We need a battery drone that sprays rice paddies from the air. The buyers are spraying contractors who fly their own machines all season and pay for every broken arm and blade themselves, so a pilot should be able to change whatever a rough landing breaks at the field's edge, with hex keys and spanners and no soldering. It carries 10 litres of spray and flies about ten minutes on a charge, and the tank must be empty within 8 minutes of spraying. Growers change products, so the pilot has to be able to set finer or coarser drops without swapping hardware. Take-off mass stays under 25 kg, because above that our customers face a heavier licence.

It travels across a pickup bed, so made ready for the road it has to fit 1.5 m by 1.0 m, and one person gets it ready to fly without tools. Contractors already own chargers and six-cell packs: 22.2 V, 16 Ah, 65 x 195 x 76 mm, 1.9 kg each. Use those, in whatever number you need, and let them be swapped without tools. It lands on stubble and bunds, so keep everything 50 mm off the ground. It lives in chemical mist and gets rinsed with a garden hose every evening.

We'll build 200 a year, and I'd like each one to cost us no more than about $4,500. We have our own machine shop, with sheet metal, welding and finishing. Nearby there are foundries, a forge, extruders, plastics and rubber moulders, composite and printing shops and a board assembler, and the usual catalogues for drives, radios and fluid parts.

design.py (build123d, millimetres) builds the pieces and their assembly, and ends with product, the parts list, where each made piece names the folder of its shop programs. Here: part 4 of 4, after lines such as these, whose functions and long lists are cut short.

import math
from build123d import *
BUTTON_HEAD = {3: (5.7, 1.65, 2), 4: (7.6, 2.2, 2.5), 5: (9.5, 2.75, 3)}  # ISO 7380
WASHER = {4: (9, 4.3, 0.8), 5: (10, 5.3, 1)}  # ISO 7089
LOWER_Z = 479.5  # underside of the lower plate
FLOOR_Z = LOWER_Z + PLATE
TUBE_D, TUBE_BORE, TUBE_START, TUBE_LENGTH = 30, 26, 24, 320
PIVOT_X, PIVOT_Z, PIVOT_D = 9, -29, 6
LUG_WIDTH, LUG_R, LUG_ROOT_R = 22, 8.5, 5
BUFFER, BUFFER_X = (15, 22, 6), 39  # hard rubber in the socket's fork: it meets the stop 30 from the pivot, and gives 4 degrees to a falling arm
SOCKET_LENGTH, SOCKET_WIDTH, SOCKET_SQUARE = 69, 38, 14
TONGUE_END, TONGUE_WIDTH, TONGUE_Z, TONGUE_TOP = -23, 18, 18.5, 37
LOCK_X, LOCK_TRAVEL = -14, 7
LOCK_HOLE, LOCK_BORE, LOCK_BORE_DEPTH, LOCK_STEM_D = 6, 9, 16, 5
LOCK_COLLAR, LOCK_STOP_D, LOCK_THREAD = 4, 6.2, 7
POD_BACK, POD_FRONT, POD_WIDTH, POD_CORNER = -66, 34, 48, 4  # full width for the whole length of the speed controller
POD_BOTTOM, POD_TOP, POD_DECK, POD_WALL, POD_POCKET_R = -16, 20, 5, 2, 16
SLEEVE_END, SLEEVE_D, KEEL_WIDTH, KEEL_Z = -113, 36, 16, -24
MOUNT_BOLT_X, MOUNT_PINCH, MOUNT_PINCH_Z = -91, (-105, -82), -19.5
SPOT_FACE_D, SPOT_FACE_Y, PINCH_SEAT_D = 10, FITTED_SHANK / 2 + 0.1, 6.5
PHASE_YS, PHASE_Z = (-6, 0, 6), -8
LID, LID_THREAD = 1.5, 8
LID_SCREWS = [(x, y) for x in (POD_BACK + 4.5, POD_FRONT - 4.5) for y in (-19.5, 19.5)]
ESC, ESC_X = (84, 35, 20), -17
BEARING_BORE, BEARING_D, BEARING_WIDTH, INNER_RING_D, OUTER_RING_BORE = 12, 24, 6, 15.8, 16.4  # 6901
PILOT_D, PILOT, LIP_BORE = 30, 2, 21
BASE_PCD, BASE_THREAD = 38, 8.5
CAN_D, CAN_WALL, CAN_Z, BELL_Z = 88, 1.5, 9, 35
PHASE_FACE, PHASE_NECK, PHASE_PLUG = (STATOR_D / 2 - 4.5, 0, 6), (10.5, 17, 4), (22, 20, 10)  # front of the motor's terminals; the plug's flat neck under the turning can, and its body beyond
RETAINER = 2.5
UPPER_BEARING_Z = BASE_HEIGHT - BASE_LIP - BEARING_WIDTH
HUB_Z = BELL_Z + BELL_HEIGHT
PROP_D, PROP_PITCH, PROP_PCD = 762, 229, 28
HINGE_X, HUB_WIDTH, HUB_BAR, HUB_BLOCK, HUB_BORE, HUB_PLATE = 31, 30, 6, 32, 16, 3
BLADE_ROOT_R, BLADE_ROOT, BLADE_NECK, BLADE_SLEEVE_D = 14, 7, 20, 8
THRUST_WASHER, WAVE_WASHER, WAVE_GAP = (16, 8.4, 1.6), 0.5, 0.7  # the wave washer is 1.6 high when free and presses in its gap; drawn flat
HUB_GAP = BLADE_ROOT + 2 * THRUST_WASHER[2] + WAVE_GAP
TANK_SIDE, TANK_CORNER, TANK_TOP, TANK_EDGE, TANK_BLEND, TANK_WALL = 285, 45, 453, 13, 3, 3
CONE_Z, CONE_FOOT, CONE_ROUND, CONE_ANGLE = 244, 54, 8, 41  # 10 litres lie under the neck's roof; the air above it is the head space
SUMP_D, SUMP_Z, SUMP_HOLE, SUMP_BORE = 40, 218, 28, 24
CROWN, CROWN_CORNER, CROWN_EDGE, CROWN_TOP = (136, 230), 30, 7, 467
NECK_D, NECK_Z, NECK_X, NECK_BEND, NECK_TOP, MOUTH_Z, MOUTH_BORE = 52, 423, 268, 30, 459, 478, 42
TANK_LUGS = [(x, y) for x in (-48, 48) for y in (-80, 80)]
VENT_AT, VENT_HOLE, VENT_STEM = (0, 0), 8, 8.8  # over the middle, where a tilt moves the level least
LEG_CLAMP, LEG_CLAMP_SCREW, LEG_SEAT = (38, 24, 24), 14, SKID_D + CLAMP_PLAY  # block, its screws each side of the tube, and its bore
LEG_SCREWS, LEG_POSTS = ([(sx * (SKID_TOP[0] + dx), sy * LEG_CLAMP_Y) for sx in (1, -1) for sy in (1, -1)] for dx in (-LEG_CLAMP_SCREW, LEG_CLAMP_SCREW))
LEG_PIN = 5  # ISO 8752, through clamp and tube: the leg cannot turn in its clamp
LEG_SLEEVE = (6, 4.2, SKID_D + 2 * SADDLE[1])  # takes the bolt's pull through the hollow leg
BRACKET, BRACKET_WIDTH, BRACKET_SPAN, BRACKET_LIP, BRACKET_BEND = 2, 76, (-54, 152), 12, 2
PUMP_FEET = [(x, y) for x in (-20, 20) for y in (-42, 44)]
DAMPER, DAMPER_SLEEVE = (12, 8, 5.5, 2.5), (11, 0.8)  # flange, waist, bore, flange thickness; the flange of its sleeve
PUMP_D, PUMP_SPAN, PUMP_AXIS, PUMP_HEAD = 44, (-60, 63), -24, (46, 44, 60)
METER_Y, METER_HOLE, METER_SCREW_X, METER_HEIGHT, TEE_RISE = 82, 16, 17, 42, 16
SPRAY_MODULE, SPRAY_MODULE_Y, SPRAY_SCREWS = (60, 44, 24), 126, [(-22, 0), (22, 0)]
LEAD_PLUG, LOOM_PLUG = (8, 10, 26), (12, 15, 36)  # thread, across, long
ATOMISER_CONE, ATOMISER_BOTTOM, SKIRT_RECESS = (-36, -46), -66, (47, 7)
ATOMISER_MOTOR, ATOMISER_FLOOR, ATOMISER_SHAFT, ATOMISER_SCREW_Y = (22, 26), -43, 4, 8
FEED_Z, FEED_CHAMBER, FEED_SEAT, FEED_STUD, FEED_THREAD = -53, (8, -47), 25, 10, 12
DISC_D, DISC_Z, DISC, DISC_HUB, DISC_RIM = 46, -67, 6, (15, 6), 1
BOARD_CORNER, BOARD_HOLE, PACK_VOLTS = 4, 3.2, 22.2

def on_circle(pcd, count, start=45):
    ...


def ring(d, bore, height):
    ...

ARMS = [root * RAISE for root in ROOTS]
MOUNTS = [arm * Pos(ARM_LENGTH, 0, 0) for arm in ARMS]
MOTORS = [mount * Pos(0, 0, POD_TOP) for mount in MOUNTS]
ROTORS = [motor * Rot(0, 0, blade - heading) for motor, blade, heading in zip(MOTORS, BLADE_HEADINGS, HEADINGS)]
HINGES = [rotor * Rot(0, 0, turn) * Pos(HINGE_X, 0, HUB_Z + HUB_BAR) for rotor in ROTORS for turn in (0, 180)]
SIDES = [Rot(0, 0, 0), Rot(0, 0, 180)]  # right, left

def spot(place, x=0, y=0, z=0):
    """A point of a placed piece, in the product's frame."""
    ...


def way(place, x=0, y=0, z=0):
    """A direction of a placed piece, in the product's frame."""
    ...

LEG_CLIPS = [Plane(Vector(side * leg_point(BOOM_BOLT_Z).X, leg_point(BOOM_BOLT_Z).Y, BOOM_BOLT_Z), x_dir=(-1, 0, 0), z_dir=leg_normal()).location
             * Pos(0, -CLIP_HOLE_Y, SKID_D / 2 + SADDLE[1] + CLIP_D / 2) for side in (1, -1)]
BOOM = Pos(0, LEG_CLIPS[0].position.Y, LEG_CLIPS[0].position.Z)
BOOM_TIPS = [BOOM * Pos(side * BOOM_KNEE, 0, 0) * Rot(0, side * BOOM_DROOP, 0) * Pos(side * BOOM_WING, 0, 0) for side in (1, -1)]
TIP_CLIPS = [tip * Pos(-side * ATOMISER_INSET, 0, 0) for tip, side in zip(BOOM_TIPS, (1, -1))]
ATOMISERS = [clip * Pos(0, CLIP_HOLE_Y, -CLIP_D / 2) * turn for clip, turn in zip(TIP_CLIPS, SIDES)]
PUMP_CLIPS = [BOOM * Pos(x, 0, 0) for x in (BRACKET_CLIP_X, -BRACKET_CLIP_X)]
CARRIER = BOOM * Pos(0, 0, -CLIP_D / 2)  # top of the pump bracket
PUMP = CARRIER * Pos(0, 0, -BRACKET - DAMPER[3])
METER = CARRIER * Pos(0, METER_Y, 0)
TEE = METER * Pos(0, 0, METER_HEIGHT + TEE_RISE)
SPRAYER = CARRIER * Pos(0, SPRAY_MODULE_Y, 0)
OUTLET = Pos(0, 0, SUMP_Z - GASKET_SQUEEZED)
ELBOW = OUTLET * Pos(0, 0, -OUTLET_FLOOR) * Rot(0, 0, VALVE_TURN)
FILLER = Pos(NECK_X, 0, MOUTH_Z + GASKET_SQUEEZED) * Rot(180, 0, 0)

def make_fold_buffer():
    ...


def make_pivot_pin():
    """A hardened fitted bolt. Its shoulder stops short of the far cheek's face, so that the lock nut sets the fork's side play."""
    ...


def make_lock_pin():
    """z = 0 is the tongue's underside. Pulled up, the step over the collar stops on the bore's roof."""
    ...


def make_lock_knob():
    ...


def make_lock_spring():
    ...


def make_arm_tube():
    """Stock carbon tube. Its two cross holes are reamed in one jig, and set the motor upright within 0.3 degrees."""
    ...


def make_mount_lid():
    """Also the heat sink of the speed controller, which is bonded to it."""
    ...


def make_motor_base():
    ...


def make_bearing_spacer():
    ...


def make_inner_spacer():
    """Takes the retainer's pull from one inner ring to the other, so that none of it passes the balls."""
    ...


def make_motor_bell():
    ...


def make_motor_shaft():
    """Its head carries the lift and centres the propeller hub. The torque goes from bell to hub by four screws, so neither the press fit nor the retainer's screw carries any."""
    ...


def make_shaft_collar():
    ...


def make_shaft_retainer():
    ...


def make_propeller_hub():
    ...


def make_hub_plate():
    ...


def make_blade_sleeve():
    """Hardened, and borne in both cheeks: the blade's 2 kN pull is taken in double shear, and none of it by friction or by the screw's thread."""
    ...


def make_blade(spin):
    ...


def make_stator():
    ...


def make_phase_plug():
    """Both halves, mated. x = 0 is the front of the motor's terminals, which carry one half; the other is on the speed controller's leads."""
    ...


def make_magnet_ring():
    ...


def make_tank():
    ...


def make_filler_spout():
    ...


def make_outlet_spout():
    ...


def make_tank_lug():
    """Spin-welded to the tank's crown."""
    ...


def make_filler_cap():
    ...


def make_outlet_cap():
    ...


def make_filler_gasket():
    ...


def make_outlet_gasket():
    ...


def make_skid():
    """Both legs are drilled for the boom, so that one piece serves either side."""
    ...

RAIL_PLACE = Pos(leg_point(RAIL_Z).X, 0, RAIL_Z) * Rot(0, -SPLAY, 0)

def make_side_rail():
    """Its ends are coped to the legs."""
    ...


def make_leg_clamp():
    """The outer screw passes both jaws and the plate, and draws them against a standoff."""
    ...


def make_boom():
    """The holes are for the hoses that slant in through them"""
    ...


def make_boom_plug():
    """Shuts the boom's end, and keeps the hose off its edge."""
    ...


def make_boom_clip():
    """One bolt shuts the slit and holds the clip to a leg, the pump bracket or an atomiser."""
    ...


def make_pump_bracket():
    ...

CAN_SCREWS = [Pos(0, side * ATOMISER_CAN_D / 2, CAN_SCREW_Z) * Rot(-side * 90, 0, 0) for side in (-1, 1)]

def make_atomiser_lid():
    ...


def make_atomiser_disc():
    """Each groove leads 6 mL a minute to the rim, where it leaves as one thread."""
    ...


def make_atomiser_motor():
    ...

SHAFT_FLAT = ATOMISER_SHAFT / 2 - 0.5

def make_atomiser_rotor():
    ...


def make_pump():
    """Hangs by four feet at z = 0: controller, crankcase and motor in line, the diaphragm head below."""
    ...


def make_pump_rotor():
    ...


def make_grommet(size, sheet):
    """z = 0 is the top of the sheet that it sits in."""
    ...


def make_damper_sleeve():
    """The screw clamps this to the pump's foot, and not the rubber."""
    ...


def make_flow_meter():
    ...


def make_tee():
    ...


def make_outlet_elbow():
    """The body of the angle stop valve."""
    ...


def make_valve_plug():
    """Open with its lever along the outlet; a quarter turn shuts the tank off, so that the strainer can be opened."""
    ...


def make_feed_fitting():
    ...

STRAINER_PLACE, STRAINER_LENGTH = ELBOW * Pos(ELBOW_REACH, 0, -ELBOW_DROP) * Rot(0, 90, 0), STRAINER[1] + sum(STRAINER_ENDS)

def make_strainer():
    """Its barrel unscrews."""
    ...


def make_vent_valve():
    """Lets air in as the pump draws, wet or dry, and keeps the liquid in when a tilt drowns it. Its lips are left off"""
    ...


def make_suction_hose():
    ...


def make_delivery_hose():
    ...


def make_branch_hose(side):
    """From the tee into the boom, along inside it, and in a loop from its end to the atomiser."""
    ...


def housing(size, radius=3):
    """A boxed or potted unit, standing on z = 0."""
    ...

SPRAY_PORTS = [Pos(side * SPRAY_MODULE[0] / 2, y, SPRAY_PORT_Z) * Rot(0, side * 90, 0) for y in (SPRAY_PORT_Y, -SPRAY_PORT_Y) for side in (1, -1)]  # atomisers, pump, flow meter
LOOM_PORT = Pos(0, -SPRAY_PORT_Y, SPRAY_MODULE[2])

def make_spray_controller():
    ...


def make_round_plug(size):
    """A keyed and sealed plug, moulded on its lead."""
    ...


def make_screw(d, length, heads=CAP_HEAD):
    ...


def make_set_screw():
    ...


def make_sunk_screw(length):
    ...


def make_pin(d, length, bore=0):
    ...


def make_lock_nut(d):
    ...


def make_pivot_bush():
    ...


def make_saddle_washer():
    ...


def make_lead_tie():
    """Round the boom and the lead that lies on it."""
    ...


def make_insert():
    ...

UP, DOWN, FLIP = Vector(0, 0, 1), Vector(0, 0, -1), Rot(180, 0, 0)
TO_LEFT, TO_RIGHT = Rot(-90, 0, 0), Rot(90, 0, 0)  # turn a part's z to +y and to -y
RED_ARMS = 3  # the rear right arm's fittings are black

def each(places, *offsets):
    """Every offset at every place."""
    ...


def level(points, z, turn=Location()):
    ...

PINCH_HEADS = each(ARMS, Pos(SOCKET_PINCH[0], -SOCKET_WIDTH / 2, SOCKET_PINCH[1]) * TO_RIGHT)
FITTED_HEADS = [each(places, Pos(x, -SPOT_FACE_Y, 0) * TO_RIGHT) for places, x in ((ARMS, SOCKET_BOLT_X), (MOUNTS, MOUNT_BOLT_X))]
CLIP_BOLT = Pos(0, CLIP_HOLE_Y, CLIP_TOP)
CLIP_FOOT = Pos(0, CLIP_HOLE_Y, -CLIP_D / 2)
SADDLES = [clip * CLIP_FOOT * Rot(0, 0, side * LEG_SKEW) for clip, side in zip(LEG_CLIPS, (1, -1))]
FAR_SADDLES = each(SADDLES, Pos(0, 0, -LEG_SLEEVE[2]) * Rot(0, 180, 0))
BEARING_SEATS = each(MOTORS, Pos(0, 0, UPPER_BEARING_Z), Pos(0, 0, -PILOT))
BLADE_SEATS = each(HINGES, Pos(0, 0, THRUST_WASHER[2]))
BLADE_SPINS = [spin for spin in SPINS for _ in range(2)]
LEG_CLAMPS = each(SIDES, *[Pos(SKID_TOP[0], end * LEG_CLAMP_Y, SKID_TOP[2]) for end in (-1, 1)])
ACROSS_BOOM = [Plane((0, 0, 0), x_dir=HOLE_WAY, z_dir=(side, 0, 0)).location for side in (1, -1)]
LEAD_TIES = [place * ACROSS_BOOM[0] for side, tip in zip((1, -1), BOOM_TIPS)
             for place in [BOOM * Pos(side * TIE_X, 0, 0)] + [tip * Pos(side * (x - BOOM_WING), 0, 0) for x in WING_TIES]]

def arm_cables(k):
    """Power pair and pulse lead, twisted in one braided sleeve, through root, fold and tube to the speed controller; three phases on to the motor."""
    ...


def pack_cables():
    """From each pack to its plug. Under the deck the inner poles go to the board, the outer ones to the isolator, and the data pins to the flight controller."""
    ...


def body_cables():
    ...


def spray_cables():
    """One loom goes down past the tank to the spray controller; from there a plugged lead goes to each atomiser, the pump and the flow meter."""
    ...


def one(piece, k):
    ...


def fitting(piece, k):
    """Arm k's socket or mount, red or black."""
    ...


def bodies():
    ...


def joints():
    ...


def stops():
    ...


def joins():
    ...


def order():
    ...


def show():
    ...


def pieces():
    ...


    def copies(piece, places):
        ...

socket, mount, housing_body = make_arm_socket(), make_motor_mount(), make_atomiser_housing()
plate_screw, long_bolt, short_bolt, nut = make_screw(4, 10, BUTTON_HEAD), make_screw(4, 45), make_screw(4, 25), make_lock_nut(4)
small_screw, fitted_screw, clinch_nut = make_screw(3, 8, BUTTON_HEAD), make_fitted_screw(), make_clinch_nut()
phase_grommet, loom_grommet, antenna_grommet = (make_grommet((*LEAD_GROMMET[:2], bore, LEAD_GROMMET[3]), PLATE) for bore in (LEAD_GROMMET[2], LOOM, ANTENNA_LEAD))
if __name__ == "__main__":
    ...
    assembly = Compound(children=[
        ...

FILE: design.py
        *copies(make_pivot_bush(), each(ARMS, Pos(PIVOT_X, LUG_WIDTH / 2, PIVOT_Z) * TO_LEFT, Pos(PIVOT_X, -LUG_WIDTH / 2, PIVOT_Z) * TO_RIGHT)),  # Pivot bush
        *copies(socket, ARMS[:RED_ARMS]),  # Arm socket
        ARMS[RED_ARMS] * socket,  # Black arm socket-1
        *copies(make_fold_buffer(), each(ARMS, Pos(BUFFER_X, 0, PIVOT_Z))),  # Fold buffer
        *copies(make_pivot_pin(), each(ARMS, Pos(PIVOT_X, -SOCKET_WIDTH / 2, PIVOT_Z) * TO_RIGHT)),  # Pivot pin
        *copies(make_lock_nut(5), each(ARMS, Pos(PIVOT_X, SOCKET_WIDTH / 2, PIVOT_Z) * TO_LEFT)),  # Pivot nut
        *copies(make_lock_pin(), each(ARMS, Pos(LOCK_X, 0, TONGUE_Z))),  # Lock pin
        *copies(make_lock_spring(), each(ARMS, Pos(LOCK_X, 0, TONGUE_Z + LOCK_COLLAR))),  # Lock spring
        *copies(make_lock_knob(), each(ARMS, Pos(LOCK_X, 0, TONGUE_TOP))),  # Lock knob
        *copies(make_arm_tube(), each(ARMS, Pos(TUBE_START, 0, 0))),  # Arm tube
        *copies(fitted_screw, FITTED_HEADS[0]),  # Socket bolt
        *copies(nut, each(FITTED_HEADS[0], Pos(0, 0, -2 * SPOT_FACE_Y) * FLIP)),  # Socket nut
        *copies(long_bolt, PINCH_HEADS),  # Pinch bolt
        *copies(nut, each(PINCH_HEADS, Pos(0, 0, -SOCKET_WIDTH) * FLIP)),  # Pinch nut
        *copies(mount, MOUNTS[:RED_ARMS]),  # Motor mount
        MOUNTS[RED_ARMS] * mount,  # Black motor mount-1
        *copies(fitted_screw, FITTED_HEADS[1]),  # Mount bolt
        *copies(nut, each(FITTED_HEADS[1], Pos(0, 0, -2 * SPOT_FACE_Y) * FLIP)),  # Mount nut
        *copies(make_screw(3, 16), each(MOUNTS, *[Pos(x, 1 - KEEL_WIDTH / 2, MOUNT_PINCH_Z) * TO_RIGHT for x in MOUNT_PINCH])),  # Pinch screw
        *copies(make_mount_lid(), each(MOUNTS, Pos(0, 0, POD_BOTTOM - LID))),  # Mount lid
        *copies(small_screw, each(MOUNTS, *level(LID_SCREWS, POD_BOTTOM - LID, FLIP))),  # Lid screw
        *copies(housing(ESC, 4), each(MOUNTS, Pos(ESC_X, 0, POD_BOTTOM))),  # Speed controller
        *copies(phase_grommet, each(MOUNTS, Pos(POD_FRONT, 0, PHASE_Z) * Rot(0, 90, 0))),  # Phase grommet

        *copies(make_motor_base(), MOTORS),  # Motor base
        *copies(make_screw(4, 12), each(MOTORS, *level(on_circle(BASE_PCD, 4), -POD_DECK, FLIP))),  # Motor screw
        *copies(make_stator(), MOTORS),  # Stator
        *copies(make_phase_plug(), each(MOTORS, Pos(*PHASE_FACE))),  # Phase plug
        *copies(ring(BEARING_D, OUTER_RING_BORE, BEARING_WIDTH), BEARING_SEATS),  # Bearing outer ring
        *copies(ring(INNER_RING_D, BEARING_BORE, BEARING_WIDTH), BEARING_SEATS),  # Bearing inner ring
        *copies(make_bearing_spacer(), each(MOTORS, Pos(0, 0, BEARING_WIDTH - PILOT))),  # Bearing spacer
        *copies(make_inner_spacer(), each(ROTORS, Pos(0, 0, BEARING_WIDTH - PILOT))),  # Inner spacer
        *copies(make_motor_shaft(), ROTORS),  # Motor shaft
        *copies(make_shaft_collar(), each(ROTORS, Pos(0, 0, UPPER_BEARING_Z + BEARING_WIDTH))),  # Shaft collar
        *copies(make_shaft_retainer(), each(ROTORS, Pos(0, 0, -PILOT - RETAINER))),  # Shaft retainer
        *copies(make_screw(5, 12, BUTTON_HEAD), each(ROTORS, Pos(0, 0, -PILOT - RETAINER) * FLIP)),  # Retainer screw
        *copies(make_motor_bell(), each(ROTORS, Pos(0, 0, BELL_Z))),  # Motor bell
        *copies(make_magnet_ring(), ROTORS),  # Magnet ring
        *copies(make_propeller_hub(), each(ROTORS, Pos(0, 0, HUB_Z))),  # Propeller hub
        *copies(make_hub_plate(), each(ROTORS, Pos(0, 0, HUB_Z + HUB_BAR + HUB_GAP))),  # Hub plate
        *copies(make_screw(3, 25), each(ROTORS, *level(on_circle(PROP_PCD, 4), HUB_Z + HUB_BAR + HUB_GAP + HUB_PLATE))),  # Hub screw
        *copies(ring(*WASHER[5]), each(HINGES, Pos(0, 0, HUB_GAP + HUB_PLATE))),  # Hinge washer
        *copies(make_screw(5, 10, BUTTON_HEAD), each(HINGES, Pos(0, 0, HUB_GAP + HUB_PLATE + WASHER[5][2]))),  # Hinge screw
        *copies(make_blade_sleeve(), HINGES),  # Blade sleeve
        *copies(ring(*THRUST_WASHER), each(HINGES, Pos(0, 0, 0), Pos(0, 0, THRUST_WASHER[2] + BLADE_ROOT))),  # Thrust washer
        *copies(ring(*THRUST_WASHER[:2], WAVE_WASHER), each(HINGES, Pos(0, 0, HUB_GAP - WAVE_GAP))),  # Wave washer
        *copies(make_blade(1), [seat for seat, spin in zip(BLADE_SEATS, BLADE_SPINS) if spin > 0]),  # Blade CCW
        *copies(make_blade(-1), [seat for seat, spin in zip(BLADE_SEATS, BLADE_SPINS) if spin < 0]),  # Blade CW

        Location() * make_tank(),  # Tank-1
        Pos(NECK_X, 0, MOUTH_Z) * FLIP * make_filler_spout(),  # Filler spout-1
        Pos(0, 0, SUMP_Z) * make_outlet_spout(),  # Outlet spout-1
        *copies(make_tank_lug(), level(TANK_LUGS, CROWN_TOP)),  # Tank lug
        *copies(make_insert(), level(TANK_LUGS, LOWER_Z)),  # Tank insert
        *copies(make_screw(5, 10, BUTTON_HEAD), level(TANK_LUGS, FLOOR_Z)),  # Tank screw
        Pos(*VENT_AT, CROWN_TOP) * make_vent_valve(),  # Vent valve-1
        FILLER * make_filler_cap(),  # Filler cap-1
        FILLER * make_filler_gasket(),  # Filler gasket-1
        OUTLET * make_outlet_cap(),  # Outlet cap-1
        OUTLET * make_outlet_gasket(),  # Outlet gasket-1
        ELBOW * make_outlet_elbow(),  # Outlet elbow-1
        ELBOW * make_valve_plug(),  # Valve plug-1
        STRAINER_PLACE * make_strainer(),  # Strainer-1

        *copies(make_skid(), SIDES),  # Skid
        *copies(make_side_rail(), each(SIDES, RAIL_PLACE)),  # Side rail
        *copies(make_leg_clamp(), LEG_CLAMPS),  # Leg clamp
        *copies(make_pin(LEG_PIN, LEG_CLAMP[2], LEG_PIN - 2), each(LEG_CLAMPS, Pos(0, 0, -LEG_CLAMP[2] / 2))),  # Leg pin
        *copies(plate_screw, level(LEG_SCREWS, FLOOR_Z)),  # Leg screw
        *copies(make_screw(4, 35, BUTTON_HEAD), level(LEG_POSTS, LOWER_Z - LEG_CLAMP[2], FLIP)),  # Clamp screw
        BOOM * make_boom(),  # Boom-1
        *copies(make_boom_plug(), [tip * across for tip, across in zip(BOOM_TIPS, ACROSS_BOOM)]),  # Boom plug
        *copies(make_lead_tie(), LEAD_TIES),  # Lead tie

        *copies(make_boom_clip(), PUMP_CLIPS + LEG_CLIPS + TIP_CLIPS),  # Boom clip
        *copies(make_saddle_washer(), SADDLES + FAR_SADDLES),  # Saddle washer
        *copies(ring(*LEG_SLEEVE), each(FAR_SADDLES, FLIP)),  # Leg sleeve
        *copies(long_bolt, each(LEG_CLIPS, CLIP_BOLT)),  # Leg bolt
        *copies(ring(*WASHER[4]), FAR_SADDLES),  # Leg washer
        *copies(nut, each(FAR_SADDLES, Pos(0, 0, WASHER[4][2]))),  # Leg nut
        *copies(short_bolt, each(PUMP_CLIPS + TIP_CLIPS, CLIP_BOLT)),  # Clip bolt
        *copies(nut, each(PUMP_CLIPS, CLIP_FOOT * Pos(0, 0, -BRACKET) * FLIP)),  # Clip nut
        CARRIER * make_pump_bracket(),  # Pump bracket-1
        *copies(make_grommet(DAMPER, BRACKET), each([CARRIER], *level(PUMP_FEET, 0))),  # Pump damper
        *copies(make_damper_sleeve(), each([CARRIER], *level(PUMP_FEET, DAMPER[3]))),  # Damper sleeve
        *copies(make_screw(4, 16, BUTTON_HEAD), each([CARRIER], *level(PUMP_FEET, DAMPER[3] + DAMPER_SLEEVE[1]))),  # Pump screw
        PUMP * make_pump(),  # Pump-1
        PUMP * Plane.ZX.location * Pos(PUMP_AXIS, 0) * make_pump_rotor(),  # Pump rotor-1
        METER * make_flow_meter(),  # Flow meter-1
        *copies(small_screw, each([METER], *level([(-METER_SCREW_X, 0), (METER_SCREW_X, 0)], -BRACKET, FLIP))),  # Meter screw
        TEE * make_tee(),  # Tee-1
        SPRAYER * make_spray_controller(),  # Spray controller-1
        *copies(small_screw, each([SPRAYER], *level(SPRAY_SCREWS, -BRACKET, FLIP))),  # Controller screw
        *copies(make_round_plug(LEAD_PLUG), each([SPRAYER], *SPRAY_PORTS)),  # Lead plug
        SPRAYER * LOOM_PORT * make_round_plug(LOOM_PLUG),  # Loom plug-1
        Location() * make_suction_hose(),  # Suction hose-1
        Location() * make_delivery_hose(),  # Delivery hose-1
        Location() * make_branch_hose(1),  # Right hose-1
        Location() * make_branch_hose(-1),  # Left hose-1
        ATOMISERS[0] * housing_body,  # Grey atomiser housing-1
        ATOMISERS[1] * housing_body,  # Atomiser housing-1
        *copies(make_atomiser_lid(), ATOMISERS),  # Atomiser lid
        *copies(make_sunk_screw(10), each(ATOMISERS, *CAN_SCREWS)),  # Can screw
        *copies(make_atomiser_motor(), each(ATOMISERS, Pos(0, 0, ATOMISER_FLOOR))),  # Atomiser motor
        *copies(make_atomiser_rotor(), each(ATOMISERS, Pos(0, 0, ATOMISER_FLOOR))),  # Atomiser rotor
        *copies(make_screw(3, 20), each(ATOMISERS, *level([(0, -ATOMISER_SCREW_Y), (0, ATOMISER_SCREW_Y)], ATOMISER_BOTTOM + SKIRT_RECESS[1], FLIP))),  # Atomiser screw
        *copies(make_atomiser_disc(), each(ATOMISERS, Pos(0, 0, DISC_Z))),  # Atomiser disc
        *copies(make_set_screw(), each(ATOMISERS, Pos(SHAFT_FLAT + 4, 0, DISC_Z - DISC - DISC_HUB[1] / 2) * Rot(0, 90, 0))),  # Disc set screw
        *copies(make_feed_fitting(), each(ATOMISERS, Pos(FEED_SEAT, 0, FEED_Z) * Rot(0, 90, 0))),  # Feed fitting
    ])

    product = {
        "name": "Crop spraying quadcopter, 10 litres",
        "yearly": 200,
        "balances": True,
        "pieces": pieces(),
        "bodies": bodies(),
        "joins": joins(),
        "joints": joints(),
        "stops": stops(),
        "springs": [{"copy": one("Lock spring", k), "from": [f"lock {k + 1}", list(spot(ARMS[k], LOCK_X, 0, TONGUE_Z + LOCK_COLLAR))],
                     "to": [f"arm {k + 1}", list(spot(ARMS[k], LOCK_X, 0, TONGUE_Z + LOCK_BORE_DEPTH))]} for k in range(4)],
        # Rotors: 100 rpm/V gives 0.095 N m an ampere, so 3 N m at 32 A and 4.5 N m at 47 A; 4300 rpm at most
        "drives": [{"joint": f"rotor {k + 1}", "by": [one("Stator", k), one("Magnet ring", k)], "rated": 3, "peak": 4.5, "speed": 25800} for k in range(4)]
        + [{"joint": f"disc {k + 1}", "by": [one("Atomiser motor", k), one("Atomiser rotor", k)], "rated": 0.02, "peak": 0.04, "speed": 60000} for k in range(2)]
        + [{"joint": "pump", "by": ["Pump-1", "Pump rotor-1"], "rated": 0.15, "peak": 0.25, "speed": 21000}],
        "tools": [{"on": "Tank-1", "at": [0, 0, (CONE_Z + TANK_TOP) / 2 + 40], "payload_kg": 10}],
        # Rails
        #   44.4 V (50.4 full), 65 A hovering, 128 A at the drives' rating, 190 A for seconds at their peak: two 6S packs; 8 AWG leads, 150 A plugs.
        #       The packs are put in series by the isolator's key, which holds the 150 A main fuse and is pulled from outside: it cuts all drives.
        #       The radio's kill switch stops all motors through the flight controller.
        #   44.4 V, 60 A fuse and XT60: each arm, 47 A at the peak.
        #   44.4 V, 8 A fuse and XT30: the spray controller, 5.5 A with pump and both discs at their peak. Its own 12 V, 10 A feed the discs' 8.7 A.
        #   44.4 V, 2 A fuse and XT30: the power module. Its 5 V, 3 A feed only the flight controller, and from it receiver, antenna and lamp.
        # Loads
        #   Rotors 1 to 4: an 80 A speed controller in each mount; 12 AWG pair and pulse lead in a sleeve through root and tube; three phase leads, with a sealed 60 A plug at the motor.
        #       The controllers sense the rotor from the windings: there is no encoder and no brake.
        #   Spray controller: one loom with supply and bus, M12 plug. Pump: its own controller; supply and pulse lead in one sheath, M8 plug.
        #   Atomisers: a 5 A driver each in the spray controller; three-core leads along the boom, M8 plugs. Flow meter: pulse input, M8 plug.
        # Inputs of the flight controller
        #   Each pack reports current, charge, cell voltages and temperature through its plug's data pins. Its protection stops only charging; in flight it warns.
        #   The power module reports the rail's voltage. The receiver takes the better of its two aerials.
        "cables": [lead for k in range(4) for lead in arm_cables(k)] + pack_cables() + body_cables() + spray_cables(),
        "order": order(),
        "show": show(),
        "carries": [{"on": ["Tank-1"], "newtons": 100}],
        "spec": {"grams": 13800, "volts": 2 * PACK_VOLTS, "watts": 2900, "run_hours": 0.17,
                 "loads": [{"on": fitting("Motor mount", k), "newtons": 133, "way": list(way(MOTORS[k], z=1)), "at": list(MOTORS[k].position)} for k in range(4)],
                 # The tank is vented; only the line from the pump to the feed fittings stands under pressure
                 "flows": [{"of": "water", "bar": 3, "in": [0, 0, SUMP_Z + 40], "out": list(spot(atomiser, 3, 0, FEED_Z - 3)), "bore": 2,
                            "open": {"outlet valve": 0}, "shut": {"outlet valve": 90}} for atomiser in ATOMISERS]},
    }
